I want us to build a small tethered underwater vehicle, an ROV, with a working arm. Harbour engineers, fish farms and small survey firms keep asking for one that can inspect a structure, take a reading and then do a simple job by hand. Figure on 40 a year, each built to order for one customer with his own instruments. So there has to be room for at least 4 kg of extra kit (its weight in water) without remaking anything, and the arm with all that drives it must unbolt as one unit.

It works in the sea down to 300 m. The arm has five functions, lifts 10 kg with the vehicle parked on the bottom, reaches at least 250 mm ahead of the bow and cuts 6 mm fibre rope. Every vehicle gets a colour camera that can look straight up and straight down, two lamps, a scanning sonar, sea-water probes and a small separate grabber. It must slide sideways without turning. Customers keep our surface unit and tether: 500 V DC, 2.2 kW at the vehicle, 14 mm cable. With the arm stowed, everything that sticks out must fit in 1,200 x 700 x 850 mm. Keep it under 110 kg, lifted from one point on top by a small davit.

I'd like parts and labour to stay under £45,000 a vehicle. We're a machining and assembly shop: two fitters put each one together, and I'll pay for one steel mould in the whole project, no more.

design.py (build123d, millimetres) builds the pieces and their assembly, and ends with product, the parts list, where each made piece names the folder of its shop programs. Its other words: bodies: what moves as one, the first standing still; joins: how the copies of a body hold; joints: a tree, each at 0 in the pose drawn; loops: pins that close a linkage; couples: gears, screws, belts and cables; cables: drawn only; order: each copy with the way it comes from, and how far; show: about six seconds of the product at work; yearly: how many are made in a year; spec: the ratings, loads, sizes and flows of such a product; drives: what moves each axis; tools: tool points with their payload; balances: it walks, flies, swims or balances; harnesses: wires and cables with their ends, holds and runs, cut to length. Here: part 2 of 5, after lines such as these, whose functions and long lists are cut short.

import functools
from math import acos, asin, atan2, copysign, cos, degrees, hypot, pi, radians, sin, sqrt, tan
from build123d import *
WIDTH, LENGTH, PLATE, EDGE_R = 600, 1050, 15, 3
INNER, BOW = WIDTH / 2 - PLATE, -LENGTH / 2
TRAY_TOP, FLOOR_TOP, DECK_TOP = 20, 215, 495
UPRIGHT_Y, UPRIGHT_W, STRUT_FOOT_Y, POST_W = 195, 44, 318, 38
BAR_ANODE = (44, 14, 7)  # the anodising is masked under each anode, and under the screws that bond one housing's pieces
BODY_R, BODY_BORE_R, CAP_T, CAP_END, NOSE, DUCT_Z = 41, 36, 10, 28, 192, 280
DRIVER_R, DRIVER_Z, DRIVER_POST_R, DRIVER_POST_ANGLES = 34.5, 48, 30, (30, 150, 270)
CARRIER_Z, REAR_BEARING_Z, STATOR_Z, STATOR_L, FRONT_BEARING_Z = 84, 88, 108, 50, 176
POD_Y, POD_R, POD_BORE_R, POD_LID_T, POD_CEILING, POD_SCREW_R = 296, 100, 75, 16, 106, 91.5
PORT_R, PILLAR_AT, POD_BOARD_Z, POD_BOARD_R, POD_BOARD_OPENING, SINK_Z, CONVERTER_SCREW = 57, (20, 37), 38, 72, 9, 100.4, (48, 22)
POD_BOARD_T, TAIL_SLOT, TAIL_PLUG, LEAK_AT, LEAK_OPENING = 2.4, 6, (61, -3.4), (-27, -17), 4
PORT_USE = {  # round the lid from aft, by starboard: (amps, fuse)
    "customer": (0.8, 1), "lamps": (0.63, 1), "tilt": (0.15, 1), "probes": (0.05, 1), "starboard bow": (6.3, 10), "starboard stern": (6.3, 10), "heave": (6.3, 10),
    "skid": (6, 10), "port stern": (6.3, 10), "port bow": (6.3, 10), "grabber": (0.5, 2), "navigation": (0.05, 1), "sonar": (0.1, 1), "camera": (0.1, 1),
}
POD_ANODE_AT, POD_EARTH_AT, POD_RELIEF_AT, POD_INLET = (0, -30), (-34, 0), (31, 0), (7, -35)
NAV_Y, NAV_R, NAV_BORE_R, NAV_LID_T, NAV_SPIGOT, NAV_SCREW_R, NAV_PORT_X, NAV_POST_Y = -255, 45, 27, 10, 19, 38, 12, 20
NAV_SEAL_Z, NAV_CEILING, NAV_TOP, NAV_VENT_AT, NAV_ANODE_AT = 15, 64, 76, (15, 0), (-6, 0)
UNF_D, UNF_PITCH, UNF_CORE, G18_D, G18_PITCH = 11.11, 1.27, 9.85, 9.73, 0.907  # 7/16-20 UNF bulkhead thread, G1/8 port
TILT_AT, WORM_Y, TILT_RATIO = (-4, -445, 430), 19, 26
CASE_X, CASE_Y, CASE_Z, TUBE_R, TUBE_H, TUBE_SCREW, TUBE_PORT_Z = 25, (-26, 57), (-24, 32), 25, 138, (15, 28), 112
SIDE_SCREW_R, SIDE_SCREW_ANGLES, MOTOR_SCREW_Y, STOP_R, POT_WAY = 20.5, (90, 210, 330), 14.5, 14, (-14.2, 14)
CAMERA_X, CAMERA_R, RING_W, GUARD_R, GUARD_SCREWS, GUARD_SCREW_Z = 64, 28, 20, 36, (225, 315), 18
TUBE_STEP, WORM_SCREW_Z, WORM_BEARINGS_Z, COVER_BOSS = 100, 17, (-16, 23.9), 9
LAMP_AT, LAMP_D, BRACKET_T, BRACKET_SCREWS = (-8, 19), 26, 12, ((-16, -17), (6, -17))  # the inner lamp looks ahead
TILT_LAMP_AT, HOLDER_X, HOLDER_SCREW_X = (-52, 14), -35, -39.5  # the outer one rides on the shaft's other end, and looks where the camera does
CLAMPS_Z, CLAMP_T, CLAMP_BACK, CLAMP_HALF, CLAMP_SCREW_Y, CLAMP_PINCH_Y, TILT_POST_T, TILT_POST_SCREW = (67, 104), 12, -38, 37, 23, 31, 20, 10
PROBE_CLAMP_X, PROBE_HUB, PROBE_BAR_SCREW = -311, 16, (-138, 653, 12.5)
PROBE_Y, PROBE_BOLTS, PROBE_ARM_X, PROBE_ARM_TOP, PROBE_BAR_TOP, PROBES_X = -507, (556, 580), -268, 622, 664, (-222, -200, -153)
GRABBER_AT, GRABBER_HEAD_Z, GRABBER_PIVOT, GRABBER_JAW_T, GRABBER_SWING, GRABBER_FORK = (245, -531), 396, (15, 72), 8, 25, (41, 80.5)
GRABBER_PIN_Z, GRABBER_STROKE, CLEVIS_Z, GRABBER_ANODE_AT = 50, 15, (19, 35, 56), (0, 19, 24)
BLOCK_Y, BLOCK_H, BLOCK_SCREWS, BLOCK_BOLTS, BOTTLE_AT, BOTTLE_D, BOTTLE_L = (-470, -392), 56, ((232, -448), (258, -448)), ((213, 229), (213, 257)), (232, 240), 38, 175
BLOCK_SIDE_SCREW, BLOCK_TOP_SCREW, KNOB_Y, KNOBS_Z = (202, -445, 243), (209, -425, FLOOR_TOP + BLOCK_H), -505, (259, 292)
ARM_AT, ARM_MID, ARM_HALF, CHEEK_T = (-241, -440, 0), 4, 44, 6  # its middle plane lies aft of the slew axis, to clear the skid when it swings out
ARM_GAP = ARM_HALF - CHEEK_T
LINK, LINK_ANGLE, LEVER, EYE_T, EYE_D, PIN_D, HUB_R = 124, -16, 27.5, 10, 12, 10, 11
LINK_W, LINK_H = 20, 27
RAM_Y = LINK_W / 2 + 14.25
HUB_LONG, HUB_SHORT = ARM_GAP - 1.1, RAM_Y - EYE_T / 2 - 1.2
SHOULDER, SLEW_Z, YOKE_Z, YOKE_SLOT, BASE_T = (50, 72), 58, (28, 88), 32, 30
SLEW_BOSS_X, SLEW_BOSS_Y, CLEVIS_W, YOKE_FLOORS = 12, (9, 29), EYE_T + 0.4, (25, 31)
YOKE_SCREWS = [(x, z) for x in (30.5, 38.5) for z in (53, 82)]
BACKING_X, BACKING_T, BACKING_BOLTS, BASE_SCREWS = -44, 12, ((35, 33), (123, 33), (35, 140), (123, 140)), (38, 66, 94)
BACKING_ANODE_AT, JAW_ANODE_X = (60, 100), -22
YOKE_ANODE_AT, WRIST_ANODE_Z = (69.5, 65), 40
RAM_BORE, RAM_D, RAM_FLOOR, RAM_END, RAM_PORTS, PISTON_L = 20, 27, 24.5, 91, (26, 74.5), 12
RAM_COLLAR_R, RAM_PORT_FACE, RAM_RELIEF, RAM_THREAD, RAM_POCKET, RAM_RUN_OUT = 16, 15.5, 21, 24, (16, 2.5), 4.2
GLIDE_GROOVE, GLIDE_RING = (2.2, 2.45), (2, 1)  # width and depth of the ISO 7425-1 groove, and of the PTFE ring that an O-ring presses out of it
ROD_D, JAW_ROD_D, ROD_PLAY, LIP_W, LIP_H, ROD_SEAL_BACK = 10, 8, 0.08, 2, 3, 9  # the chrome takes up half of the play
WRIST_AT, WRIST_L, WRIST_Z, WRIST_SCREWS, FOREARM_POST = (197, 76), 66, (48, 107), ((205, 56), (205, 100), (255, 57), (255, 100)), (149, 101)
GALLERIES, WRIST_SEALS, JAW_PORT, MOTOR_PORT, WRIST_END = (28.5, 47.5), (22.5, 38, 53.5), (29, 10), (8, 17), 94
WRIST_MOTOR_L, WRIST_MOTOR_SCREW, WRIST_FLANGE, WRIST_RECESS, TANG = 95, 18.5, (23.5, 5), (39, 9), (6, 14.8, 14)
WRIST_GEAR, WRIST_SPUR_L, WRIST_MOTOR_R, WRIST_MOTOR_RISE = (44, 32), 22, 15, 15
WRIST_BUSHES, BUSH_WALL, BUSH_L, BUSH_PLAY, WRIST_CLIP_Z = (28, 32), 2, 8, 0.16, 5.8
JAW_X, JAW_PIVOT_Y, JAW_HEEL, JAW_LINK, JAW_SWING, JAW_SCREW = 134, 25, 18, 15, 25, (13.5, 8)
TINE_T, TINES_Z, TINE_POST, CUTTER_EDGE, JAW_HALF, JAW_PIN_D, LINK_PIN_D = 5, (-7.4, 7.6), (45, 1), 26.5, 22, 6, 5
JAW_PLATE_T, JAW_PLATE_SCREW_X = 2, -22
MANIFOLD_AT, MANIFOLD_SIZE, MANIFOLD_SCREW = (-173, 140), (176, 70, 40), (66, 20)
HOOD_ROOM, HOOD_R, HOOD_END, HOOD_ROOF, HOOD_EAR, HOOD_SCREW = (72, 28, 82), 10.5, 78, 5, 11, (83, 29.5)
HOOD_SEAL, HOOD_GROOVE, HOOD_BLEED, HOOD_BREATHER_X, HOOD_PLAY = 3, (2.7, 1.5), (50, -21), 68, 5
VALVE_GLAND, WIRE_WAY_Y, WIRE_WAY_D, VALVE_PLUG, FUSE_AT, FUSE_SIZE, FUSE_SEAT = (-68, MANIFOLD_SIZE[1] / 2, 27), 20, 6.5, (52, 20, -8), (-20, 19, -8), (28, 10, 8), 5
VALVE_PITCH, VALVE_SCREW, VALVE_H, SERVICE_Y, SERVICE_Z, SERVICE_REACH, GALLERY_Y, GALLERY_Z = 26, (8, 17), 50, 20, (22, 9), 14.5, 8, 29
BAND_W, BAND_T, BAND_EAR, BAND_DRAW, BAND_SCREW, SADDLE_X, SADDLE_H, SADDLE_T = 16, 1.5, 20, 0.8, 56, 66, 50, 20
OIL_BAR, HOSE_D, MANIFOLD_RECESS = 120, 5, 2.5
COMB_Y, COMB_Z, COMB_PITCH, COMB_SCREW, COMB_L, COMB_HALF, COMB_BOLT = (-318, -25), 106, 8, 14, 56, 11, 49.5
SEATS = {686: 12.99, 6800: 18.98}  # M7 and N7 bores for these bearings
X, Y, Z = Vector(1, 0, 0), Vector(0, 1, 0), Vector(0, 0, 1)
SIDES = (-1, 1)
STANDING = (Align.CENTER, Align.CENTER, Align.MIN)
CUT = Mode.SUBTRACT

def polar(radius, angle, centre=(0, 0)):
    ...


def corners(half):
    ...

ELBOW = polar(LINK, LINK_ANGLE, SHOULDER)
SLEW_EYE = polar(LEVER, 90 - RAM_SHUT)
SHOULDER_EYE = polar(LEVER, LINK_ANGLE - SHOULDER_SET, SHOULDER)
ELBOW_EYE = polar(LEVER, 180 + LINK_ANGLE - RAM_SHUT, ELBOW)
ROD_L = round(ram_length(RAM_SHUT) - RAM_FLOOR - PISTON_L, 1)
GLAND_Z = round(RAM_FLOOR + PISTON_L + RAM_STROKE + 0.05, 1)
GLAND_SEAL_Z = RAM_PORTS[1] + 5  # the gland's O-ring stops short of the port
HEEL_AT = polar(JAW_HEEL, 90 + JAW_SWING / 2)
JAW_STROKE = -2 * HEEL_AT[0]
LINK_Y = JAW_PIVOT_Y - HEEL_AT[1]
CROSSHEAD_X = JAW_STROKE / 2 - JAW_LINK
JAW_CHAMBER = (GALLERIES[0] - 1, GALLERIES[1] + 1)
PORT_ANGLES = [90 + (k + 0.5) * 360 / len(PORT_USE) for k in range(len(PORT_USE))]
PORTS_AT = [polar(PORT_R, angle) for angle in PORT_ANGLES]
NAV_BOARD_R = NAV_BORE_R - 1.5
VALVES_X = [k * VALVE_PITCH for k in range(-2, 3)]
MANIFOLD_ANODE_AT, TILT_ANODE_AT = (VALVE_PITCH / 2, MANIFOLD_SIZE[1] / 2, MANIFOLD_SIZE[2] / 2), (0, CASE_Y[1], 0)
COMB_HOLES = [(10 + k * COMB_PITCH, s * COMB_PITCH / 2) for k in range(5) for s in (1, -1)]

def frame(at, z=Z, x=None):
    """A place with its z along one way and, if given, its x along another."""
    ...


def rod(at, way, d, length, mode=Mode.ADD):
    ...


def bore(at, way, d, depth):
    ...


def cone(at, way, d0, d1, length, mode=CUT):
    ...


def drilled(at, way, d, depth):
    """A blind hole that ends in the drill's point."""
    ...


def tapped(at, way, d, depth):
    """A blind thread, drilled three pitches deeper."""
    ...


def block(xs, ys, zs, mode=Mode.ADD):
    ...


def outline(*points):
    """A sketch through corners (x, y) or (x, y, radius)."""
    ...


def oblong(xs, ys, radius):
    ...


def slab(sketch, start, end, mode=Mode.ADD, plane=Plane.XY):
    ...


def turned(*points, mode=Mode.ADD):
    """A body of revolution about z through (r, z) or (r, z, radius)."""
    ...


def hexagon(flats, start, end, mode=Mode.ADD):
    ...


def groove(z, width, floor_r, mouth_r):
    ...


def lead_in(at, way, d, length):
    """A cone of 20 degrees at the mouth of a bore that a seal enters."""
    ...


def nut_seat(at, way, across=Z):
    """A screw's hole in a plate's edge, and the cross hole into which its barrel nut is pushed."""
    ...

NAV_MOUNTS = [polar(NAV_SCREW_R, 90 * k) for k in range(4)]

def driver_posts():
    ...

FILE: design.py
def make_band():
    r, top = BODY_R + BAND_T, BAND_EAR - BAND_DRAW
    low = top - BAND_T
    with BuildPart() as part:
        with BuildSketch():
            Circle(r)
            Circle(BODY_R, mode=CUT)
            Rectangle(2 * r, r, align=(Align.CENTER, Align.MIN), mode=CUT)
            for s in SIDES:
                add(outline((s * BODY_R, 0), (s * r, 0), (s * r, low, 2), (s * SADDLE_X, low), (s * SADDLE_X, top), (s * BODY_R, top, 2 + BAND_T)))
        extrude(amount=BAND_W / 2, both=True)
        for s in SIDES:
            bore((s * BAND_SCREW, low, 0), Y, 5.5, BAND_T)
    return part.part


def round_board(radius, holes, hole, thickness=1.6):
    with BuildPart() as part:
        Cylinder(radius, thickness, align=STANDING)
        with Locations(*holes):
            Hole(hole / 2)
    return part.part


def make_thruster_board():
    return round_board(DRIVER_R, driver_posts(), 3.2)


# Junction pod and navigation pod


def can_screws():
    return [polar(POD_SCREW_R, 60 * k) for k in range(6)]


def on_tooth(angle, r, across):
    """A place on the distribution board between a port's slot and the next; across counts toward the first."""
    middle = angle + 180 / len(PORT_USE)
    return polar(across, middle - 90, polar(r, middle))


POD_SEALS = (POD_LID_T + 5.5, POD_LID_T + 12.5)


def make_pod_lid():
    r, t = POD_BORE_R - 0.05, POD_LID_T
    with BuildPart() as part:
        turned((0, 0), (POD_R - 1, 0), (POD_R, 1), (POD_R, t), (r, t), (r, t + 17), (r - 0.6, t + 18), (r - 6, t + 18), (r - 6, t), (0, t))
        for z in POD_SEALS:
            groove(z, 3.9, POD_BORE_R - 2.4, POD_BORE_R)
        for at in ((0, 0), POD_RELIEF_AT, *PORTS_AT):
            bore((*at, 0), Z, UNF_D, t)
        for at in can_screws():
            bore((*at, 0), Z, 5, t)  # M5
        for at in (*corners(PILLAR_AT), POD_EARTH_AT):
            tapped((*at, t), -Z, 4, 7.5)
        for at in (POD_ANODE_AT, *[polar(POD_SCREW_R, 45 + 90 * k) for k in range(4)]):
            tapped((*at, 0), Z, 6, 8 if at == POD_ANODE_AT else 10)
    return part.part


def pressure_can(flange_r, bore_r, wall, foot, ceiling, roof, screws):
    with BuildPart() as part:
        turned((bore_r + 0.8, foot), (flange_r, foot), (flange_r, foot + 8), (bore_r + wall, foot + 8), (bore_r + wall, ceiling + roof - 3),
               (bore_r + wall - 3, ceiling + roof), (0, ceiling + roof), (0, ceiling), (bore_r, ceiling), (bore_r, foot + 2))
        for at in screws:
            bore((*at, foot), Z, 5.5, 8)
    return part.part


def make_pod_can():
    with BuildPart() as part:
        add(pressure_can(POD_R, POD_BORE_R, 6, POD_LID_T, POD_CEILING, 12, can_screws()))
        for s in SIDES:
            bore((0, s * POD_SCREW_R, POD_LID_T), Z, 5, 8)  # M5: two of its screws jack it off the lid
    return part.part


def make_heat_plate():
    with BuildPart() as part:
        Cylinder(66, 4, align=STANDING)
        with Locations(*[(*at, 4) for at in corners(PILLAR_AT) + corners(CONVERTER_SCREW)]):
            CounterSinkHole(2.25, 4.5, counter_sink_angle=90)
    return part.part


def make_distribution_board():
    with BuildPart() as part:
        add(round_board(POD_BOARD_R, corners(PILLAR_AT), 4.3, POD_BOARD_T))
        Hole(POD_BOARD_OPENING)  # the tether's 500 V cores pass through
        with Locations(LEAK_AT):
            Hole(LEAK_OPENING)
        with BuildSketch(), PolarLocations(POD_BOARD_R, len(PORT_USE), PORT_ANGLES[0]):  # the sockets' tails rise through these to their plugs
            SlotCenterToCenter(2 * (POD_BOARD_R - PORT_R), TAIL_SLOT)
        extrude(amount=POD_BOARD_T, mode=CUT)
        with Locations(*[(s * POD_INLET[0], POD_INLET[1]) for s in SIDES]):
            Hole(2.2)  # the converter's leads
    return part.part


def nav_screws():
    return [polar(NAV_SCREW_R, 45 + 90 * k) for k in range(4)]


def make_navigation_lid():
    r = NAV_BORE_R - 0.04
    with BuildPart() as part:
        turned((0, 0), (NAV_R, 0), (NAV_R, NAV_LID_T), (r, NAV_LID_T), (r, NAV_SPIGOT - 0.8), (r - 0.5, NAV_SPIGOT), (0, NAV_SPIGOT))
        groove(NAV_SEAL_Z, 2.6, NAV_BORE_R - 1.6, NAV_BORE_R)
        for s in SIDES:
            bore((s * NAV_PORT_X, 0, 0), Z, UNF_D, NAV_SPIGOT)
            tapped((0, s * NAV_POST_Y, NAV_SPIGOT), -Z, 3, 7)
        for at in nav_screws():
            bore((*at, 0), Z, 5, NAV_LID_T)  # M5, for the can
        for at in NAV_MOUNTS:
            bore((*at, 0), Z, 6, NAV_LID_T)  # M6, for the deck
    return part.part


def make_navigation_can():
    with BuildPart() as part:
        add(pressure_can(NAV_R, NAV_BORE_R, 4, NAV_LID_T, NAV_CEILING, NAV_TOP - NAV_CEILING, nav_screws()))
        bore((*NAV_VENT_AT, NAV_TOP), -Z, 6, NAV_TOP - NAV_CEILING)  # M6
        tapped((*NAV_ANODE_AT, NAV_TOP), -Z, 4, 6.3)
    return part.part


def make_navigation_board():
    return round_board(NAV_BOARD_R, [(0, s * NAV_POST_Y) for s in SIDES], 3.2)


# Camera tilt. Turned pieces on the tilt axis have their z along the vehicle's x.


TILT_SEAL_MOUTHS = (((-CASE_X, 0, 0), X, 34, 1.5), ((CASE_X, 0, 0), -X, 12, 1.2))


def make_tilt_case():
    top, side = CASE_Z[1], Plane.YZ.offset(CASE_X)
    with BuildPart() as part:
        slab(oblong((-CASE_X, CASE_X), CASE_Y, 2), *CASE_Z)
        bore((-CASE_X, 0, 0), X, 34, CASE_X + 7)  # wheel
        bore((7, 0, 0), X, SEATS[6800], 10)  # two 6800 bearings
        bore((7, 0, 0), X, 12, CASE_X)  # seal land
        for mouth in TILT_SEAL_MOUTHS:
            lead_in(*mouth)
        for d, floor in ((16, 5), (SEATS[686], 0), (10, -1)):  # the worm and its two bearings
            bore((0, WORM_Y, top), -Z, d, top - WORM_BEARINGS_Z[0] - floor)
        tapped(TILT_ANODE_AT, -Y, 6, 8.5)
        bore((*POT_WAY, top), -Z, 5, top)
        with BuildSketch(Plane.XY.offset(top)), Locations((0, WORM_Y)):  # face seal
            Circle(21.8)
            Circle(19, mode=CUT)
        extrude(amount=-1.55, mode=CUT)
        with BuildSketch(side):  # the stop pin's groove
            SlotArc(Edge.make_circle(STOP_R, start_angle=178, end_angle=362), 5.4)
        extrude(amount=-3, mode=CUT)
        for x, y in corners(TUBE_SCREW):
            tapped((x, WORM_Y + y, top), -Z, 4, 8.2)
        for s in SIDES:
            tapped((0, WORM_Y + s * MOTOR_SCREW_Y, top), -Z, 3, 6)
        for a in SIDE_SCREW_ANGLES:
            tapped((-CASE_X, *polar(SIDE_SCREW_R, a)), X, 3, 6)
        for x, z in BRACKET_SCREWS:
            tapped((x, CASE_Y[0], z), Y, 4, 9.2)
    return part.part


def make_tilt_cover():
    with BuildPart() as part:
        turned((5, -COVER_BOSS), (9, -COVER_BOSS), (9, -5), (23.5, -5), (24, -4.5), (24, 0), (16.96, 0), (16.96, 5.4), (16.5, 6), (11.05, 6), (11.05, 0),
               (3.05, 0), (3.05, -2), (4.18, -2), (4.18, -4), (4.4, -4.5), (5, -4.5))  # the bore takes an O-ring, and a bush outside it
        groove(3, 2, 15.8, 18)
        for a in SIDE_SCREW_ANGLES:
            bore((*polar(SIDE_SCREW_R, a), 0), -Z, 3.4, 5)
    return part.part


def make_thrust_pad():  # takes the sea's push on the shaft
    with BuildPart() as part:
        turned((3.05, 0), (5.95, 0), (5.95, 1.4), (4, 1.4), (4, 1.9), (3.05, 1.9))
    return part.part


TILT_SEALS = (19.3, 22.7)


def make_tilt_shaft():
    with BuildPart() as part:
        turned((0, HOLDER_X - 8.5), (2.2, HOLDER_X - 8.5), (2.48, HOLDER_X - 8), (2.48, HOLDER_X), (2.98, HOLDER_X + 1.5), (2.98, -23), (3.9, -23), (4, -22.6), (4, -12),
               (4.6, -12), (5.005, -11.6), (5.005, 17), (5.97, 17), (5.97, 26), (5, 26), (5, 34.6), (4.6, 35), (0, 35))
        for z in TILT_SEALS:
            groove(z, 2, 4.8, 7)
        bore((-6, 0, 31), X, 4, 12)  # cross pin of the camera ring
        block((-6, -4), (-6, 6), (-12, 7), CUT)  # flat for the wheel
        block((-6, -2), (-6, 6), (HOLDER_X - 9, HOLDER_X - 1), CUT)  # and for the lamp holder's screw
    return part.part


def make_worm_shaft():
    low, top = WORM_BEARINGS_Z
    with BuildPart() as part:
        turned((0, low), (2.6, low), (2.985, low + 0.4), (2.985, 22), (4.8, 22), (4.8, top), (4.003, top), (4.003, top + 4.6), (3.6, top + 5), (0, top + 5))
        block((2.5, 4), (-3, 3), (WORM_SCREW_Z - 3.5, WORM_SCREW_Z + 3.5), CUT)  # flat for the worm's screw
        block((-1.05, 1.05), (-5, 5), (top + 1, top + 5), CUT)  # for the gearmotor's tang
    return part.part


def make_tilt_tube():
    with BuildPart() as part:
        turned((18, 0), (38, 0), (38, 5), (TUBE_R, 5), (TUBE_R, TUBE_H - 1), (TUBE_R - 1, TUBE_H), (UNF_D / 2, TUBE_H), (UNF_D / 2, TUBE_H - 10),
               (13, TUBE_H - 10), (13, TUBE_STEP), (18, TUBE_STEP))
        for s in SIDES:
            block((s * (TUBE_R + 0.5), s * 40), (-40, 40), (0, 5), CUT)
        for at in corners(TUBE_SCREW):
            bore((*at, 0), Z, 4.5, 5)
        bore((0, 10, TUBE_PORT_Z), Y, UNF_D, TUBE_R)
        bore((0, TUBE_R - 2, TUBE_PORT_Z), Y, 19, 3)  # spot face
    return part.part


def clamp_half(side):
    """The two halves stand 1 mm apart round the tube."""
    with BuildPart() as part:
        slab(oblong(sorted((side * 0.5, -side * CLAMP_BACK)), (-CLAMP_HALF, CLAMP_HALF), 1), 0, CLAMP_T)
        bore((0, 0, 0), Z, 2 * TUBE_R, CLAMP_T)
    return part.part


def make_tilt_clamp():
    with BuildPart() as part:
        add(clamp_half(-1))
        for s in SIDES:
            tapped((-0.5, s * CLAMP_PINCH_Y, CLAMP_T / 2), -X, 5, 18)
            tapped((CLAMP_BACK, s * CLAMP_SCREW_Y, CLAMP_T / 2), X, 5, 12)
    return part.part


def make_tilt_clamp_cap():
    with BuildPart() as part:
        add(clamp_half(1))
        for s in SIDES:
            bore((0, s * CLAMP_PINCH_Y, CLAMP_T / 2), X, 5.5, -CLAMP_BACK)
    return part.part


def make_tilt_post():
    with BuildPart() as part:
        slab(outline((-32, DECK_TOP), (32, DECK_TOP), (32, 552, 6), (-32, 552, 6)), 0, TILT_POST_T)
        for s in SIDES:
            nut_seat((s * TILT_POST_SCREW, DECK_TOP, TILT_POST_T / 2), Y)
            for z in CLAMPS_Z:
                bore((s * CLAMP_SCREW_Y, TILT_AT[2] + z + CLAMP_T / 2, 0), Z, 5.5, TILT_POST_T)
    return part.part


def make_camera_ring():
    """About the camera's axis; x along the tilt axis, y up."""
    back = CASE_X + 1 - CAMERA_X
    with BuildPart() as part:
        slab(outline((back, -19), (-18, -34, 12), (16, -34, 20), (34, -10, 5), (44, -10), (44, 10), (34, 10, 5), (16, 34, 20), (-18, 34, 12), (back, 19)), -RING_W / 2, RING_W / 2)
        Hole(CAMERA_R)
        block((0, 45), (-2.7, 2.7), (-RING_W, RING_W), CUT)
        bore((back, 0, 0), X, 10, 12)
        bore((back + 5, 0, -RING_W / 2), Z, 3.98, RING_W)
        drilled((back, -STOP_R, 0), X, 3.98, 8.5)
        bore((39, 0, 0), Y, 4.5, 15)
        bore((39, 0, 0), -Y, 4, 15)  # M4
    return part.part


def make_camera_guard():
    with BuildPart() as part:
        turned((CAMERA_R + 0.1, 12), (GUARD_R - 2, 12), (GUARD_R, 14), (GUARD_R, 32), (GUARD_R - 1, 33), (31, 33), (29.5, 26), (CAMERA_R - 2, 26), (CAMERA_R - 2, 24), (CAMERA_R + 0.1, 24))
        for a in GUARD_SCREWS:
            bore((0, 0, GUARD_SCREW_Z), (*polar(1, a), 0), 4, GUARD_R + 1)  # M4
    return part.part


def lamp_seat(at):
    bore((*at, 0), Z, LAMP_D + 0.1, BRACKET_T)
    bore((*at, BRACKET_T / 2), Y, 4, 22)  # M4


def make_lamp_bracket():
    with BuildPart() as part:
        slab(outline((14, -24, 4), (14, 40, 8), (-26, 40, 8), (-26, -24, 4)), 0, BRACKET_T)
        with Locations(*BRACKET_SCREWS):
            Hole(2.25)
        lamp_seat(LAMP_AT)
    return part.part


def make_lamp_holder():
    with BuildPart() as part:
        slab(outline((HOLDER_X, -8, 2), (HOLDER_X, 35, 8), (-70, 35, 12), (-70, -8, 16)), 0, BRACKET_T)
        lamp_seat(TILT_LAMP_AT)
        drilled((HOLDER_X, 0, BRACKET_T / 2), -X, 5, 8.7)
        bore((HOLDER_SCREW_X, 0, BRACKET_T / 2), Z, 4, BRACKET_T)  # M4
    return part.part


# Probe bracket and grabber. Flat pieces have the vehicle's x as x and its z as y.


def make_probe_clamp():
    back = BOW + POST_W
    with BuildPart() as part:
        slab(oblong((PROBE_CLAMP_X, PROBE_ARM_X), (-517, back + 16), 2), 545, 591)
        block((-WIDTH / 2, -INNER), (BOW, back + 1), (540, 600), CUT)
        for z in PROBE_BOLTS:
            bore((PROBE_CLAMP_X, PROBE_Y, z), X, 6.6, 50)
    return part.part


def make_probe_arm():
    x, top = PROBE_ARM_X, PROBE_ARM_TOP
    with BuildPart() as part:
        slab(outline((x, 545), (x + 12, 545), (x + 12, 567, 4), (x + 32, 567, 4), (x + 32, top - 17, 9), (-182, top - 17, 3), (-182, top, 3), (x, top)), -11, 11)
        bore((PROBES_X[1], top, 0), -Y, 16, 17)
        bore((PROBES_X[1], top - 9, 0), X, 4, 20)  # M4
        for z in PROBE_BOLTS:
            bore((x, z, 0), X, 6, 32)  # M6
    return part.part


def make_probe_bar():
    low, top, left, right = PROBE_ARM_TOP, PROBE_BAR_TOP, PROBES_X[1] - PROBE_HUB, PROBES_X[1] + PROBE_HUB
    with BuildPart() as part:
        slab(outline((left, low), (right, low), (right, top - 22, 12), (-128, top - 20, 4), (-128, top, 6), (-244, top, 4), (-244, top - 17, 4), (left, top - 20, 4)), -12.5, 12.5)
        for x, d in zip(PROBES_X, (8, 16, 8)):
            bore((x, top, 0), -Y, d, top - low)
        for x in PROBES_X[::2]:
            bore((x, top - 9, 0), Z, 4, 13)  # M4
        bore((PROBES_X[1], low + 7, 0), -X, 4, PROBE_HUB)  # M4
        bore(PROBE_BAR_SCREW, -Z, 3.3, 25)
        bore(PROBE_BAR_SCREW, -Z, 4, 11)  # M4
    return part.part


def make_grabber_block():
    with BuildPart() as part:
        block((202, 274), BLOCK_Y, (FLOOR_TOP, FLOOR_TOP + BLOCK_H))
        bore((BOTTLE_AT[0], BLOCK_Y[1], BOTTLE_AT[1]), -Y, BOTTLE_D + 0.1, 40)
        bore((BOTTLE_AT[0], BLOCK_Y[1] - 20, BOTTLE_AT[1]), Z, 4, BLOCK_H)  # M4
        for at in BLOCK_SCREWS:
            tapped((*at, FLOOR_TOP), Z, 6, 27)
        for x, z in BLOCK_BOLTS:
            tapped((x, BLOCK_Y[0], z), Y, 6, 17)
        tapped(BLOCK_SIDE_SCREW, X, 5, 11)
        tapped(BLOCK_TOP_SCREW, -Z, 4, 7)
    return part.part


def make_grabber_clamp():
    (x, y), back = GRABBER_AT, BLOCK_Y[0]
    with BuildPart() as part:
        slab(outline((205, back), (205, back - 25, 2), (x - 19, back - 25, 7), (x - 19, y - 21, 4), (x + 19, y - 21, 4), (x + 19, back)), 220, 266)
        bore((x, y, 220), Z, 25, 46)
        for bolt_x, z in BLOCK_BOLTS:
            bore((bolt_x, back, z), -Y, 6.6, 25)
            bore((x, y, z), -Y, 4, 21)  # M4
    return part.part


def make_grabber_head():
    floor, top = GRABBER_FORK
    with BuildPart() as part:
        turned((8, 0), (20, 0), (22, 2), (22, top - 2), (20, top), (10, top), (10, 12), (8, 12))  # M16 at the foot
        block((-25, 25), (-GRABBER_JAW_T / 2 - 0.2, GRABBER_JAW_T / 2 + 0.2), GRABBER_FORK, CUT)
        for s in SIDES:
            bore((s * GRABBER_PIVOT[0], -25, GRABBER_PIVOT[1]), Y, 3.97, 50)
            block((-25, 25), (s * 14, s * 25), GRABBER_FORK, CUT)
        bore((0, -25, GRABBER_PIN_Z), Y, 5.5, 50)  # way in for the cam pin
        block((-25, 25), (GRABBER_ANODE_AT[1], 25), (0, floor), CUT)
        bore(GRABBER_ANODE_AT, -Y, 6, 10)  # M6
    return part.part


def make_grabber_clevis():
    foot, floor, top = CLEVIS_Z
    with BuildPart() as part:
        turned((0, foot), (9.4, foot), (9.9, foot + 0.5), (9.9, top), (0, top))
        block((-12, 12), (-GRABBER_JAW_T / 2 - 0.2, GRABBER_JAW_T / 2 + 0.2), (floor, top), CUT)
        tapped((0, 0, foot), Z, 6, 10)
        bore((0, -12, GRABBER_PIN_Z), Y, 4.98, 24)
    return part.part


# Where the cam pin lies in a jaw, shut and open. The slot is 25 degrees off the stroke, so 400 N of pull grip with 100 N at the tips, friction counted.
CAM_SHUT = Vector(-GRABBER_PIVOT[0], GRABBER_PIN_Z - GRABBER_PIVOT[1])
CAM_OPEN = (CAM_SHUT + Y * GRABBER_STROKE).rotate(Axis.Z, GRABBER_SWING)
CAM_WAY = CAM_OPEN - CAM_SHUT


def make_grabber_jaw():
    """About its pivot; the other jaw lies toward -x, and their tails lap."""
    mid, half = 0.1 - GRABBER_PIVOT[0], GRABBER_JAW_T / 2
    with BuildPart() as part:
        slab(outline((-24.5, -25.5, 6), (-13, -31.5, 6), (11, -7, 5), (7, 14, 30), (-10, 82, 3), (mid, 86), (mid, 62), (-8, 52, 5), (mid, 44), (mid, 38), (-5, 26, 10), (-5, 7, 5), (-16, -8, 6)), -half, half)
        slab(outline((-7, 12), (-7, -7, 6.5), (14, -7), (14, -40), (-40, -40), (-40, 12)), -0.1, half, CUT)
        Hole(2.05)
        with BuildSketch(), Locations((CAM_SHUT + CAM_OPEN) / 2):
            SlotCenterToCenter(CAM_WAY.length + 2, 5.1, rotation=degrees(atan2(CAM_WAY.Y, CAM_WAY.X)))
        extrude(amount=half, both=True, mode=CUT)
    return part.part


# Arm


def make_backing_plate():
    """Lies flat like the skid's side."""
    with BuildPart() as part:
        slab(oblong((20, 138), (22, 152), 8), 0, BACKING_T)
        with Locations(*BACKING_BOLTS):
            Hole(4)  # M8
        with Locations(*[(COMB_Y[0] - ARM_AT[1], COMB_Z + s * COMB_SCREW) for s in SIDES]):
            Hole(2.25)
        with Locations(BACKING_ANODE_AT):
            Hole(3)  # M6
        for y in BASE_SCREWS:
            bore((y, SLEW_Z, 0), Z, 9, BACKING_T)
            cone((y, SLEW_Z, 0), Z, 18, 9, 4.5)
    return part.part


def make_arm_base():
    back = BACKING_X + BACKING_T
    with BuildPart() as part:
        slab(outline((back, -HUB_R), (0, -HUB_R), polar(HUB_R, 45), (-16, 16 + HUB_R * sqrt(2), 8), (-16, LINK - HUB_R, 7), (0, LINK - HUB_R), (0, LINK + HUB_R), (back, LINK + HUB_R)), -BASE_T / 2, BASE_T / 2)
        for y, hole in ((0, 12), (LINK, PIN_D)):
            rod((0, y, -BASE_T / 2), Z, 2 * HUB_R, BASE_T)
            bore((0, y, -BASE_T / 2), Z, hole, BASE_T)
        block((-16, 20), (LINK - 25, LINK + 20), (-CLEVIS_W / 2, CLEVIS_W / 2), CUT)
        for y in BASE_SCREWS:
            bore((back, y, 0), X, 8, 20)  # M8
    return part.part


def make_slew_yoke():
    (low, top), front, rear = YOKE_Z, ARM_MID - ARM_HALF, ARM_MID + ARM_HALF
    gap, ram = (front + CHEEK_T, rear - CHEEK_T), ARM_MID - RAM_Y
    slot, clevis = [(SLEW_Z - width / 2, SLEW_Z + width / 2) for width in (YOKE_SLOT, CLEVIS_W)]
    with BuildPart() as part:
        slab(outline((-15, -12, 10), (24, front, 10), (77, front), (77, rear), (24, rear, 10), (-15, 12, 10)), low, top)
        block((-20, SLEW_BOSS_X), (-50, 50), slot, CUT)
        for ys, floor in zip(((-60, SLEW_BOSS_Y[0]), (SLEW_BOSS_Y[1], 60)), YOKE_FLOORS):
            slab(oblong(ys, slot, 5.5), SLEW_BOSS_X, floor, CUT, Plane.YZ)
        slab(oblong((0, 60), clevis, 5.1), SLEW_BOSS_X, YOKE_FLOORS[1], CUT, Plane.YZ)  # the two bosses that are left hold the slew cylinder's eye
        for zs in ((low, 37), (56, top)):
            slab(oblong((35, 100), gap, 4.5), *zs, CUT)
        slab(oblong((35, 100), (ARM_MID - LINK_W / 2 - 1, gap[1]), 4.5), low, top, CUT)
        slab(oblong((34, 100), (ram - CLEVIS_W / 2, ram + CLEVIS_W / 2), 4.5), low, top, CUT)  # clevis of the shoulder cylinder
        slab(oblong((55.5, 100), gap, 4.5), low, top, CUT)
        for at in ((0, 0), SLEW_EYE):
            bore((*at, low), Z, PIN_D, top - low)
        for x, z in (SHOULDER, SHOULDER_EYE):
            bore((x, front, z), Y, PIN_D, 2 * ARM_HALF)
        bore((YOKE_ANODE_AT[0], front, YOKE_ANODE_AT[1]), Y, 4, CHEEK_T)  # M4
        for x, z in YOKE_SCREWS:
            tapped((x, front, z), Y, 3, 9)
    return part.part


def make_upper_arm():
    """From the shoulder along x, with its pins along z. Each hub leaves room for a cylinder's foot."""
    with BuildPart() as part:
        with BuildSketch(), Locations((LINK / 2, 0)):
            SlotCenterToCenter(LINK, LINK_H)
        extrude(amount=LINK_W / 2, both=True)
        for x, low in ((0, -HUB_SHORT), (LINK, -HUB_LONG)):
            rod((x, 0, low), Z, 2 * HUB_R, HUB_LONG + HUB_SHORT)
            bore((x, 0, low), Z, 12, HUB_LONG + HUB_SHORT)
    return part.part


def forearm_cheek(boss_at, boss_way):
    """Lies flat: its y is the arm's z. The boss reaches to a cylinder's eye."""
    with BuildPart() as part:
        slab(outline((100, 84, 3), (143, 108, 8), (263, 108, 3), (263, 50, 3), (236, 50, 6), (232, 25, 8), (94, 25, 3), (94, 36, 3), (140, 38, 6), (140, 62, 6), (100, 66, 3)), -CHEEK_T / 2, CHEEK_T / 2)
        rod((*boss_at, 0), boss_way, 20, ARM_HALF - CHEEK_T / 2 - RAM_Y - EYE_T / 2 - 0.25)
        with Locations(ELBOW, ELBOW_EYE):
            Hole(PIN_D / 2)
        with Locations(*WRIST_SCREWS, FOREARM_POST):
            Hole(2.75)
    return part.part


def make_front_cheek():
    return forearm_cheek(ELBOW, -Z)


def make_rear_cheek():
    return forearm_cheek(ELBOW_EYE, Z)


def make_forearm_post():
    """Between a cheek and the wrist motor's gear case."""
    with BuildPart() as part:
        Cylinder(5, ARM_GAP - WRIST_MOTOR_R, align=STANDING)
        Hole(2.75)
    return part.part


PIN_PLAY, PIN_RECESS = 0.05, (0.6, 1)  # the recess in the head: across, in diameters, and deep
PINS = {"Arm pin": (PIN_D, 2 * ARM_HALF, 8, 1), "Slew pin": (PIN_D, YOKE_Z[1] - YOKE_Z[0], 8, 1), "Foot pin": (PIN_D, BASE_T, 8, 1), "Jaw pin": (JAW_PIN_D, 2 * JAW_HALF + JAW_PLATE_T, 5, 0.7)}


def headed_pin(d, grip, clip, clip_t, stock=0):
    """The head's underside at z = 0, with a groove for a DIN 6799 clip beyond the grip."""
    r, end = (d - PIN_PLAY) / 2 + stock, -grip - clip_t - 2
    with BuildPart() as part:
        turned((0, 2), (0.8 * d - 0.6, 2), (0.8 * d, 1.4), (0.8 * d, 0), (r, 0), (r, end + 1 + stock / 0.6), (r - stock - 0.6, end), (0, end))
        groove(-grip - 0.2 - clip_t / 2, clip_t + 0.1, clip / 2, d)
        bore((0, 0, 2), -Z, PIN_RECESS[0] * d, PIN_RECESS[1])
    return part.part


def make_arm_pin():
    return headed_pin(*PINS["Arm pin"])


def make_slew_pin():
    return headed_pin(*PINS["Slew pin"])


def make_foot_pin():
    return headed_pin(*PINS["Foot pin"])


def make_jaw_pin():
    return headed_pin(*PINS["Jaw pin"])


def make_pivot_bush():
    with BuildPart() as part:
        turned((5.05, 0.9), (9, 0.9), (9, 0), (6.04, 0), (6.04, -11.5), (5.75, -12), (5.05, -12))  # the bore closes to 10 when it is pressed in
    return part.part


def make_foot_spacer():
    with BuildPart() as part:
        turned((5.1, 0), (8, 0), (8, 8.3), (5.1, 8.3))
    return part.part


def eye(pin):
    """Flats and pin hole at a cylinder's end."""
    with Locations(*[frame(pin * (s * EYE_T / 2), pin * s, Z) for s in SIDES]):
        Box(26, 30, 10, align=STANDING, mode=CUT)
    bore(pin * -EYE_T, pin, EYE_D, 2 * EYE_T)


def barrel(pin, stock=0):
    """From its foot pin along z, with its ports toward x."""
    r, b, relief, mouth = RAM_D / 2, RAM_BORE / 2 - stock, RAM_RELIEF / 2, RAM_THREAD / 2
    collars = [corner for z in RAM_PORTS for corner in ((r, z - 5.5), (RAM_COLLAR_R, z - 5.5), (RAM_COLLAR_R, z + 5.5), (r, z + 5.5))]
    with BuildPart() as part:
        turned((0, -10), (10, -10, 7), (10, 14), (r, 18), *collars, (r, RAM_END - 0.3), (r - 0.3, RAM_END), (mouth, RAM_END), (mouth, RAM_END - 8), (relief, RAM_END - 10),
               (relief, RAM_PORTS[1] - 2.5), (b, RAM_PORTS[1] - 3.7), (b, RAM_FLOOR), (0, RAM_FLOOR))  # the relief keeps the piston's ring off the port's edge
        bore((0, 0, RAM_FLOOR), -Z, *RAM_POCKET)
        bore((0, 0, RAM_FLOOR), Z, RAM_RELIEF, RAM_RUN_OUT)  # the foot's port opens into the pocket and this run-out, which the ring never reaches
        block((RAM_PORT_FACE, 20), (-20, 20), (0, RAM_END), CUT)
        if pin == Y:  # flats, to lie between link and cheek
            for s in SIDES:
                block((-20, 20), (s * (r + 0.1), s * 20), (0, RAM_END), CUT)
        eye(pin)
        for z in RAM_PORTS:
            bore((7, 0, z), X, 5, r)  # M5
    return part.part


def make_cylinder_barrel():
    return barrel(Y)


def make_slew_barrel():
    return barrel(X)

def make_cylinder_rod(stock=0):
    """From its eye along -z."""
    r = (ROD_D - ROD_PLAY) / 2 + stock
    with BuildPart() as part:
        turned((0, 9.5), (9.5, 9.5, 7), (9.5, -5, 4), (r, -10), (r, 0.8 - ROD_L), (4.7, -ROD_L), (4, -ROD_L), (4, -ROD_L - 10.6), (3.1, -ROD_L - 11.5), (0, -ROD_L - 11.5))
        groove(-ROD_L - 1, 2, 3.1, 4.5)
        eye(Y)
    return part.part


def make_cylinder_piston():
    r = RAM_BORE / 2 - 0.03
    with BuildPart() as part:
        turned((4, 0), (r - 1, 0), (r, 1), (r, PISTON_L - 1), (r - 1, PISTON_L), (4, PISTON_L))  # M8, locked and sealed with anaerobic sealant
        groove(PISTON_L / 2, GLIDE_GROOVE[0], RAM_BORE / 2 - GLIDE_GROOVE[1], RAM_BORE)  # at both ends of the stroke it stays 0.7 inside the ground bore
    return part.part


def seal_seats(d, face):
    """A gland's groove for the rod seal, and the recess for the wiper in its outer face."""
    groove(face - ROD_SEAL_BACK, LIP_H + 0.5, d / 2 + LIP_W, 1)
    bore((0, 0, face), -Z, d + 2 * LIP_W, LIP_H)


def make_cylinder_gland():
    r, crest = RAM_RELIEF / 2 - 0.03, RAM_THREAD / 2
    with BuildPart() as part:
        turned((5, GLAND_Z), (r - 1, GLAND_Z), (r, GLAND_Z + 1), (r, RAM_END - 7), (crest - 0.6, RAM_END - 7), (crest, RAM_END - 6.4), (crest, RAM_END),
               (RAM_D / 2, RAM_END), (RAM_D / 2, RAM_END + 1.5), (RAM_D / 2 - 1.5, RAM_END + 3), (5, RAM_END + 3))
        groove(GLAND_SEAL_Z, 2.6, RAM_RELIEF / 2 - 1.6, RAM_BORE)
        groove(RAM_END - 0.75, 1.5, crest - 0.7, crest + 1)
        seal_seats(ROD_D, RAM_END + 3)
        for s in SIDES:
            drilled((0, s * 9.5, RAM_END + 3), -Z, 2.5, 2)  # for a pin spanner
    return part.part


WRIST_SEAL_MOUTH = ((0, 0, WRIST_L - BUSH_L), -Z, 30, 2.5)


def make_wrist_housing():
    """Its bore along z from the motor's face; x is the arm's y, and y points up."""
    (low, top), (flange, sunk) = [z - WRIST_AT[1] for z in WRIST_Z], WRIST_FLANGE
    with BuildPart() as part:
        block((-ARM_GAP, ARM_GAP), (low, top), (-sunk, WRIST_L))
        slab(oblong(*[(-flange - 0.2, flange + 0.2)] * 2, 4.2), -sunk, 0, CUT)  # the motor's flange lies flush, out of the way of the jaw hoses' spanner
        bore((0, 0, 0), Z, 30, WRIST_L)
        bore((0, 0, 0), Z, *WRIST_RECESS)
        bore((0, 0, WRIST_RECESS[1]), Z, WRIST_BUSHES[0] + 2 * BUSH_WALL, BUSH_L)
        bore((0, 0, WRIST_L), -Z, WRIST_BUSHES[1] + 2 * BUSH_WALL, BUSH_L)
        lead_in(*WRIST_SEAL_MOUTH)
        bore((0, low, 4.5), Y, 4, 12)  # the recess floods and drains here
        tapped((0, top, WRIST_ANODE_Z), -Y, 4, 6.5)
        for at in corners((WRIST_MOTOR_SCREW, WRIST_MOTOR_SCREW)):
            tapped((*at, 0), Z, 4, 8.2)
        for s, z in zip(SIDES, GALLERIES):  # oil ways to the jaw cylinder, their mouths rounded by hand where the seals pass
            bore((s * JAW_PORT[0], JAW_PORT[1], -sunk), Z, 5, 6)
            drilled((s * JAW_PORT[0], JAW_PORT[1], -sunk), Z, 4.2, z + sunk - 2.5)
            bore((s * ARM_GAP, JAW_PORT[1], z), -s * X, 5, 6.6)
            drilled((s * ARM_GAP, JAW_PORT[1], z), -s * X, 4.2, 13)
            bore((s * ARM_GAP, JAW_PORT[1], z), -s * X, 2.5, 30)
            for x, height in WRIST_SCREWS:
                tapped((s * ARM_GAP, height - WRIST_AT[1], x - WRIST_AT[0]), -s * X, 5, 7.5)
    return part.part


def make_wrist_shaft(stock=0):
    (floor, step), b, (rear, front) = JAW_CHAMBER, RAM_BORE / 2 - stock, [(d - BUSH_PLAY) / 2 for d in WRIST_BUSHES]
    with BuildPart() as part:
        turned((0, 2), (rear - 0.5, 2), (rear, 2.5), (rear, 17.3), (14.86, 19), (14.86, 58.3), (front - 0.5, 58.3), (front, 59), (front, WRIST_L + BUSH_WALL + 0.1),
               (20.5, WRIST_L + BUSH_WALL + 0.1), (21, WRIST_L + 3), (21, WRIST_END), (12.35, WRIST_END), (12.35, WRIST_END - 2), (11.6, WRIST_END - 2), (11, WRIST_END - 3.7),
               (11, step - 0.5), (b, step - 3.5), (b, floor), (0, floor))  # both inner cones lead O-rings in
        groove(WRIST_CLIP_Z - 0.35, 0.8, 13.5, 15)  # light-duty spiral retaining ring
        for z in WRIST_SEALS:
            groove(z, GLIDE_GROOVE[0], 15 - GLIDE_GROOVE[1], 16)
        for z in GALLERIES:
            groove(z, 4, 13.5, 16)
            bore((0, 0, z), Y, 2, 15)
        with BuildSketch():  # for the motor's tang
            SlotCenterToCenter(TANG[1] + 0.2, TANG[0] + 0.05, rotation=90)
        extrude(amount=TANG[2] + 0.5, mode=CUT)
        for at in corners(JAW_SCREW):
            tapped((*at, WRIST_END), -Z, 4, 10)
    return part.part


def make_jaw_gland():
    start, r = JAW_CHAMBER[1], JAW_ROD_D / 2
    with BuildPart() as part:
        turned((r, start), (10.6, start), (10.97, start + 0.7), (10.97, WRIST_END - 2), (12.3, WRIST_END - 2), (12.3, WRIST_END), (r, WRIST_END))
        groove(start + 12, 2.6, 9.4, 12)
        seal_seats(JAW_ROD_D, WRIST_END)
    return part.part


JAW_PISTON_Z = round(JAW_CHAMBER[0] + JAW_STROKE, 1)
CROSSHEAD_BACK, JAW_FLOOR, JAW_SEAT, JAW_ROD_SLOT = 12.5, 8, 3.5, (1.6, 1.5)
JAW_ROD_END = round(JAW_X + CROSSHEAD_X - CROSSHEAD_BACK, 1)


def make_jaw_piston(stock=0):
    r, stem, a, b, end = RAM_BORE / 2 - 0.03, (JAW_ROD_D - ROD_PLAY) / 2 + stock, JAW_PISTON_Z, JAW_CHAMBER[1], JAW_ROD_END
    with BuildPart() as part:
        turned((0, a), (r - 1.5, a), (r, a + 2), (r, b - 2), (r - 1.5, b), (stem, b), (stem, end - 4), (JAW_ROD_D / 2 - 0.02, end - 3), (JAW_ROD_D / 2 - 0.02, end + 7.2), (3.2, end + 8), (0, end + 8))  # M8 at the tip
        groove((a + b) / 2, 2.6, RAM_BORE / 2 - 1.6, RAM_BORE)
        block((-JAW_ROD_SLOT[0] / 2, JAW_ROD_SLOT[0] / 2), (-5, 5), (end + 8 - JAW_ROD_SLOT[1], end + 8), CUT)  # a screwdriver through the crosshead turns the rod into it
    return part.part


def make_jaw_body():
    """x along the arm from the fingers' pivots, z along them."""
    back = WRIST_END - JAW_X
    with BuildPart() as part:
        slab(outline((back, -22), (-30, -34, 4), (9, -34, 8), (9, 34, 8), (-30, 34, 4), (back, 22)), -JAW_HALF, JAW_HALF)
        block((back + JAW_FLOOR, 20), (-40, 40), (-13, 13), CUT)
        bore((back, 0, 0), X, 8.1, JAW_FLOOR)
        for y, z in corners(JAW_SCREW):
            bore((back, y, z), X, 4.5, JAW_FLOOR)
            bore((back + JAW_SEAT, y, z), X, 8, JAW_FLOOR - JAW_SEAT)
        for s in SIDES:
            bore((0, s * JAW_PIVOT_Y, -JAW_HALF), Z, JAW_PIN_D, 2 * JAW_HALF)
            bore((CROSSHEAD_X, s * LINK_Y, -JAW_HALF), Z, LINK_PIN_D + 0.5, 2 * JAW_HALF)  # way in for the link pins
            bore((JAW_PLATE_SCREW_X, s * JAW_PIVOT_Y, 0), Z, 4, JAW_HALF)  # M4
        bore((JAW_ANODE_X, 0, 0), -Z, 6, JAW_HALF)  # M6
    return part.part


def make_jaw_plate():
    with BuildPart() as part:
        slab(oblong((-29, 7), (-32, 32), 5), 0, JAW_PLATE_T)
        for s in SIDES:
            bore((0, s * JAW_PIVOT_Y, 0), Z, JAW_PIN_D + 0.4, JAW_PLATE_T)
            bore((JAW_PLATE_SCREW_X, s * JAW_PIVOT_Y, 0), Z, 4.5, JAW_PLATE_T)
    return part.part


def make_crosshead():
    with BuildPart() as part:
        block((-CROSSHEAD_BACK, 4.5), (-12, 12), (-7, 7))
        block((-5.1, 5), (-13, 13), (-2.15, 2.15), CUT)
        bore((-CROSSHEAD_BACK, 0, 0), X, 8, 17)  # M8
        with Locations((0, -LINK_Y), (0, LINK_Y)):
            Hole(LINK_PIN_D / 2 - 0.01)
    return part.part


def make_jaw_link():
    with BuildPart() as part:
        with BuildSketch():
            SlotCenterToCenter(JAW_LINK, 9.6)
        extrude(amount=4)
        with Locations((-JAW_LINK / 2, 0), (JAW_LINK / 2, 0)):
            Hole(LINK_PIN_D / 2 + 0.05)
    return part.part


def make_jaw_tine():
    """About its pivot, shut; the jaw's middle lies at y = JAW_PIVOT_Y."""
    mid, edge = JAW_PIVOT_Y, CUTTER_EDGE
    with BuildPart() as part:
        slab(outline((-9, -9, 8), (44, -9, 60), (86, 7, 20), (98, 20, 3), (98, mid), (78, mid), (62, 12, 10), (28, 10, 6), (26, edge), (11, edge), (9, 16, 2), (3, 16, 2), (1.5, 23, 3), (-9.5, 23, 4)), 0, TINE_T)
        slab(outline((edge, 0), (edge + 1, 0), (edge + 1, TINE_T), (edge - TINE_T, TINE_T)), 7, 30, CUT, Plane.YZ)  # the bevel of the cutter for fibre rope
        Hole(5)
        bore((*HEEL_AT, 0), Z, LINK_PIN_D - 0.02, TINE_T)
        bore((*TINE_POST, 0), Z, 4.1, TINE_T)
    return part.part


def make_finger_hub():
    a, b = TINES_Z[0] + TINE_T, TINES_Z[1]
    with BuildPart() as part:
        turned((3.05, -12.95), (4.7, -12.95), (5.02, -12.2), (5.02, a), (7, a), (7, b), (5.02, b), (5.02, 12.2), (4.7, 12.95), (3.05, 12.95))
    return part.part


def make_finger_post():
    a, b = TINES_Z[0] + TINE_T, TINES_Z[1]
    with BuildPart() as part:
        turned((2.1, a), (4, a), (4, b), (2.1, b))
    return part.part


def hood_plan(grow):
    return oblong(*[(-half - grow, half + grow) for half in HOOD_ROOM[:2]], HOOD_R + grow)


def make_manifold():
    length, depth, top = MANIFOLD_SIZE
    with BuildPart() as part:
        Box(*MANIFOLD_SIZE, align=STANDING)
        for s, z in zip(SIDES, SERVICE_Z):
            bore((-length / 2, s * GALLERY_Y, GALLERY_Z), X, 8.8, length)  # pressure and return
            for end in SIDES:
                bore((end * length / 2, s * GALLERY_Y, GALLERY_Z), -end * X, G18_D, 10)
            for x in VALVES_X:
                bore((x, s * GALLERY_Y, top), -Z, 3, top - GALLERY_Z)
                foot = Vector(x, min(s * SERVICE_Y, SERVICE_REACH), z)  # the rear port slants, to meet the longest drilling
                way = (foot - Vector(x, s * SERVICE_Y, top)).normalized()
                drilled(foot - way * top, way, 3, top)
                drilled((x, -depth / 2, z), Y, 4.2, depth / 2 + foot.Y - s)
                bore((x, -depth / 2, z), Y, 5, 5.5)  # M5
                tapped((x + s * VALVE_SCREW[0], s * VALVE_SCREW[1], top), -Z, 4, 7.2)
        for at in corners(MANIFOLD_SCREW):
            tapped((*at, 0), Z, 6, 12.5)
        slab(hood_plan(HOOD_SEAL + HOOD_GROOVE[0] / 2) - hood_plan(HOOD_SEAL - HOOD_GROOVE[0] / 2), top - HOOD_GROOVE[1], top, CUT)
        bore((HOOD_BREATHER_X, -GALLERY_Y, top), -Z, 3, top - GALLERY_Z)  # return oil fills the hood, at the bladder's pressure
        for at in corners(HOOD_SCREW):
            tapped((*at, top), -Z, 4, 10.2)
        tapped(MANIFOLD_ANODE_AT, -Y, 6, 8.5)
        bore(VALVE_GLAND, -Y, UNF_D, 11)  # the lead comes in here and up the wire way, so that the hood carries no wire
        drilled(VALVE_GLAND, -Y, UNF_CORE, depth / 2 - WIRE_WAY_Y)
        bore((VALVE_GLAND[0], WIRE_WAY_Y, top), -Z, WIRE_WAY_D, top - VALVE_GLAND[2] + WIRE_WAY_D / 2)
    return part.part


def make_valve_hood():  # the valves and their driver stand in oil under it
    (length, depth, _), top = MANIFOLD_SIZE, HOOD_ROOM[2] + HOOD_ROOF
    with BuildPart() as part:
        Box(length, depth, HOOD_EAR, align=STANDING)
        Box(2 * HOOD_END, depth, top, align=STANDING)
        slab(hood_plan(0), 0, HOOD_ROOM[2], CUT)
        bore((*HOOD_BLEED, top), -Z, 6, HOOD_ROOF)  # M6
        for at in corners(HOOD_SCREW):
            bore((*at, 0), Z, 4.5, HOOD_EAR)
    return part.part


def comb_layer(*points):
    """A comb parts along both rows of hoses, so that they are laid in with their fittings on."""
    with BuildPart() as part:
        slab(outline(*points), -5, 5)
        with Locations(*COMB_HOLES):
            Hole(HOSE_D / 2)
        bore((COMB_BOLT, -COMB_HALF, 0), Y, 4.5, 2 * COMB_HALF)
    return part.part


def make_hose_comb():
    with BuildPart() as part:
        add(comb_layer((0, COMB_PITCH / 2), (COMB_L, COMB_PITCH / 2), (COMB_L, COMB_HALF, 2), (20, COMB_HALF, 5), (14, 19, 3), (0, 19)))
        tapped((0, COMB_SCREW, 0), X, 4, 11.2)
    return part.part


def make_comb_spacer():
    return comb_layer((0, -COMB_PITCH / 2), (COMB_L, -COMB_PITCH / 2), (COMB_L, COMB_PITCH / 2), (0, COMB_PITCH / 2))


# Standard parts: (head diameter, head height, key)

CAP_HEADS = {3: (5.5, 3, 2.5), 4: (7, 4, 3), 5: (8.5, 5, 4), 6: (10, 6, 5)}
BUTTON_HEADS = {4: (7.6, 2.2, 2.5), 5: (9.5, 2.75, 3), 6: (10.5, 3.3, 4), 8: (14, 4.4, 5)}
WIDE_WASHERS = {6: (6.4, 18, 1.6), 8: (8.4, 24, 2)}
NUTS = {4: (7, 3.2), 6: (10, 5.2), 8: (13, 6.8)}


def shank(d, length):
    return (d / 2, 0.1 * d - length), (0.4 * d, -length), (0, -length)


def make_cap_screw(d, length):
    head, height, key = CAP_HEADS[d]
    with BuildPart() as part:
        turned((0, height), (0.45 * head, height), (head / 2, 0.9 * height), (head / 2, 0), (d / 2, 0), *shank(d, length))
        hexagon(key, 0.45 * height, height, CUT)
    return part.part


def make_button_screw(d, length):
    head, height, key = BUTTON_HEADS[d]
    with BuildPart() as part:
        turned((0, height), (0.24 * head, height), (0.45 * head, 0.4 * height), (head / 2, 0.15 * height), (head / 2, 0), (d / 2, 0), *shank(d, length))
        hexagon(key, 0.35 * height, height, CUT)
    return part.part


def make_sunk_screw(d, length):
    with BuildPart() as part:
        turned((0, 0), (1.12 * d, 0), (d / 2, -0.62 * d), *shank(d, length))
        hexagon(BUTTON_HEADS[d][2], -0.4 * d, 0, CUT)
    return part.part


def make_set_screw(d, length):
    with BuildPart() as part:
        turned((0, 0), (d / 2, 0), *shank(d, length))
        hexagon(d / 2, -2, 0, CUT)
    return part.part


def make_nut(d, height=None, flats=None, collar=0):
    flats, height = flats or NUTS[d][0], height or NUTS[d][1]
    with BuildPart() as part:
        hexagon(flats, 0, height)
        if collar:
            cone((0, 0, height), Z, 0.94 * flats, 0.8 * flats, collar, Mode.ADD)
        Hole(d / 2)
    return part.part


def make_ring(inside, outside, height):
    """A washer, a bearing's ring or a magnet ring."""
    with BuildPart() as part:
        Cylinder(outside / 2, height, align=STANDING)
        if inside:
            Hole(inside / 2)
    return part.part


def make_clip(inside, outside, height, gap):
    with BuildPart() as part:
        add(make_ring(inside, outside, height))
        block((0, outside), (-gap / 2, gap / 2), (0, height), CUT)
    return part.part


def make_o_ring(inside, cord):
    with BuildPart() as part:
        Torus((inside + cord) / 2, cord / 2)
    return part.part


def make_glide_ring(d):
    width, depth = GLIDE_RING
    return make_ring(d - 2 * depth, d, width)


def make_hood_ring():
    with BuildPart() as part:
        path = hood_plan(HOOD_SEAL).wire()
        with BuildSketch(Plane(path @ 0, z_dir=path % 0)):
            Circle(1)
        sweep(path=path)
    return part.part


def make_rod_seal(d):
    """A U-cup, about its middle, with its lips toward -z."""
    r, h = d / 2, LIP_H / 2
    with BuildPart() as part:
        turned((r, h), (r + LIP_W, h), (r + LIP_W + 0.2, -h), (r + LIP_W - 0.6, -h), (r + LIP_W / 2, 0), (r + 0.6, -h), (r - 0.25, -h))
    return part.part


def make_wiper(d):
    r = d / 2
    with BuildPart() as part:
        turned((r + 0.6, 0), (r + LIP_W + 0.02, 0), (r + LIP_W + 0.02, LIP_H - 0.4), (r + 0.8, LIP_H - 0.4), (r + 0.2, LIP_H), (r - 0.3, LIP_H))
    return part.part


def make_flanged_bush(d):
    """From under its flange along z."""
    r = d / 2
    with BuildPart() as part:
        turned((r, -BUSH_WALL), (r + 4, -BUSH_WALL), (r + 4, 0), (r + BUSH_WALL + 0.02, 0), (r + BUSH_WALL + 0.02, BUSH_L - 0.8), (r + BUSH_WALL - 0.4, BUSH_L), (r, BUSH_L))
    return part.part


def make_dowel(d, length):
    with BuildPart() as part:
        Cylinder(d / 2, length, align=STANDING)
        chamfer(part.edges().filter_by(GeomType.CIRCLE), 0.1 * d)
    return part.part


def make_stud(d, length):
    with BuildPart() as part:
        rod((0, 0, 0), -Z, d, length)
    return part.part


def make_pillar(d, length):
    with BuildPart() as part:
        hexagon(CAP_HEADS[d][0], 0, length)
        rod((0, 0, 0), -Z, d, 6)
        bore((0, 0, length), -Z, d, 9)
    return part.part


# Bought units. What screws into a face has that face at z = 0 and its thread below.


def make_bulkhead_socket():
    with BuildPart() as part:
        rod((0, 0, 0), -Z, UNF_D, 16)
        hexagon(19, 0, 5)
        rod((0, 0, 5), Z, 16, 12)
        bore((0, 0, 7), Z, 12.5, 10)
        rod((0, 0, 7), Z, 9.5, 10)
    return part.part


def make_dummy_plug():
    """Closes a bulkhead socket, in whose coordinates it is drawn."""
    with BuildPart() as part:
        turned((0, 17), (4.74, 17), (4.74, 8), (6.1, 8), (6.1, 17), (8, 17), (8, 25), (0, 25))
    return part.part


def make_tether_connector():
    with BuildPart() as part:
        rod((0, 0, 0), -Z, UNF_D, 16)
        hexagon(24, 0, 6)
        rod((0, 0, 6), Z, 24, 14)
        bore((0, 0, 9), Z, 18, 11)
        rod((0, 0, 9), Z, 14, 11)
    return part.part


def make_elbow_penetrator():
    with BuildPart() as part:
        rod((0, 0, 0), -Z, UNF_D, 12)
        hexagon(16, 0, 4)
        turned((0, 4), (7.5, 4), (7.5, 19, 4), (0, 19))
        cone((0, 0, 11), X, 12, 9, 22, Mode.ADD)
    return part.part


def make_straight_penetrator():
    with BuildPart() as part:
        rod((0, 0, 0), -Z, UNF_D, 10)
        hexagon(16, 0, 5)
        cone((0, 0, 5), Z, 14, 9, 15, Mode.ADD)
    return part.part


def make_screw_plug(d, length, head, height):
    """A vent plug, blanking plug, anode or pressure sensor."""
    with BuildPart() as part:
        turned((0, height), (head / 2, height, 1.5), (head / 2, 0), (d / 2, 0), *shank(d, length))
    return part.part


def make_hexagon_plug(length, height):
    with BuildPart() as part:
        rod((0, 0, 0), -Z, UNF_D, length)
        hexagon(16, 0, height)
    return part.part


def make_bar_anode():
    with BuildPart() as part:
        Box(*BAR_ANODE, align=STANDING)
        chamfer(part.faces().sort_by(Axis.Z)[-1].edges(), 1)
        with Locations((0, 0, BAR_ANODE[2])):
            CounterSinkHole(2.25, 4.5, counter_sink_angle=90)
    return part.part


def make_leak_probe():
    with BuildPart() as part:
        Box(14, 6, 4, align=STANDING)
    return part.part


def make_stator():
    with BuildPart() as part:
        turned((18.75, 0), (28, 0), (28, 5), (30, 5), (30, STATOR_L), (26, STATOR_L), (26, STATOR_L + 4), (18.75, STATOR_L + 4))
    return part.part


def make_converter():
    with BuildPart() as part:
        slab(oblong((-55, 55), (-29, 29), 4), -26, 0)
        for at in corners(CONVERTER_SCREW):
            bore((*at, 0), -Z, 4, 8)
    return part.part


def make_tilt_gearmotor():
    with BuildPart() as part:
        with BuildSketch():
            SlotOverall(35, 22, rotation=90)
        extrude(amount=3)
        rod((0, 0, 0), Z, 22, 84)
        rod((0, 0, 0), -Z, 15.9, 3)
        bore((0, 0, -3), Z, 13, 0.5)
        bore((0, 0, -3), Z, 6.05, 13)
        for s in SIDES:
            bore((0, s * MOTOR_SCREW_Y, 0), Z, 3.4, 3)
    return part.part


def make_gearmotor_shaft():
    with BuildPart() as part:
        rod((0, 0, -2.7), Z, 6, 12.7)
        block((-1, 1), (-2.8, 2.8), (-6.8, 0))
    return part.part


def make_worm():  # module 1, one start
    with BuildPart() as part:
        turned((3.02, -10), (5.9, -10), (5.9, 12), (7, 12), (7, 22), (3.02, 22))
        bore((0, 0, WORM_SCREW_Z), X, 3, 8)
    return part.part


def make_worm_wheel():
    with BuildPart() as part:
        turned((4.98, -5), (13, -5), (13, 5), (6.2, 5), (6.2, 7), (4.98, 7))
        block((-5.5, -4), (-3.2, 3.2), (-5, 5))
    return part.part


def make_camera():
    """Looks along z from the tilt axis."""
    with BuildPart() as part:
        turned((0, -36), (CAMERA_R, -36, 4), (CAMERA_R, 24), (25, 24), (25, 19), (22, 19), (9, 10), (9, 16), (6, 16), (0, 17.5))
        cone((CAMERA_R - 3, 0, -23), X, 12, 8, 14, Mode.ADD)
    return part.part
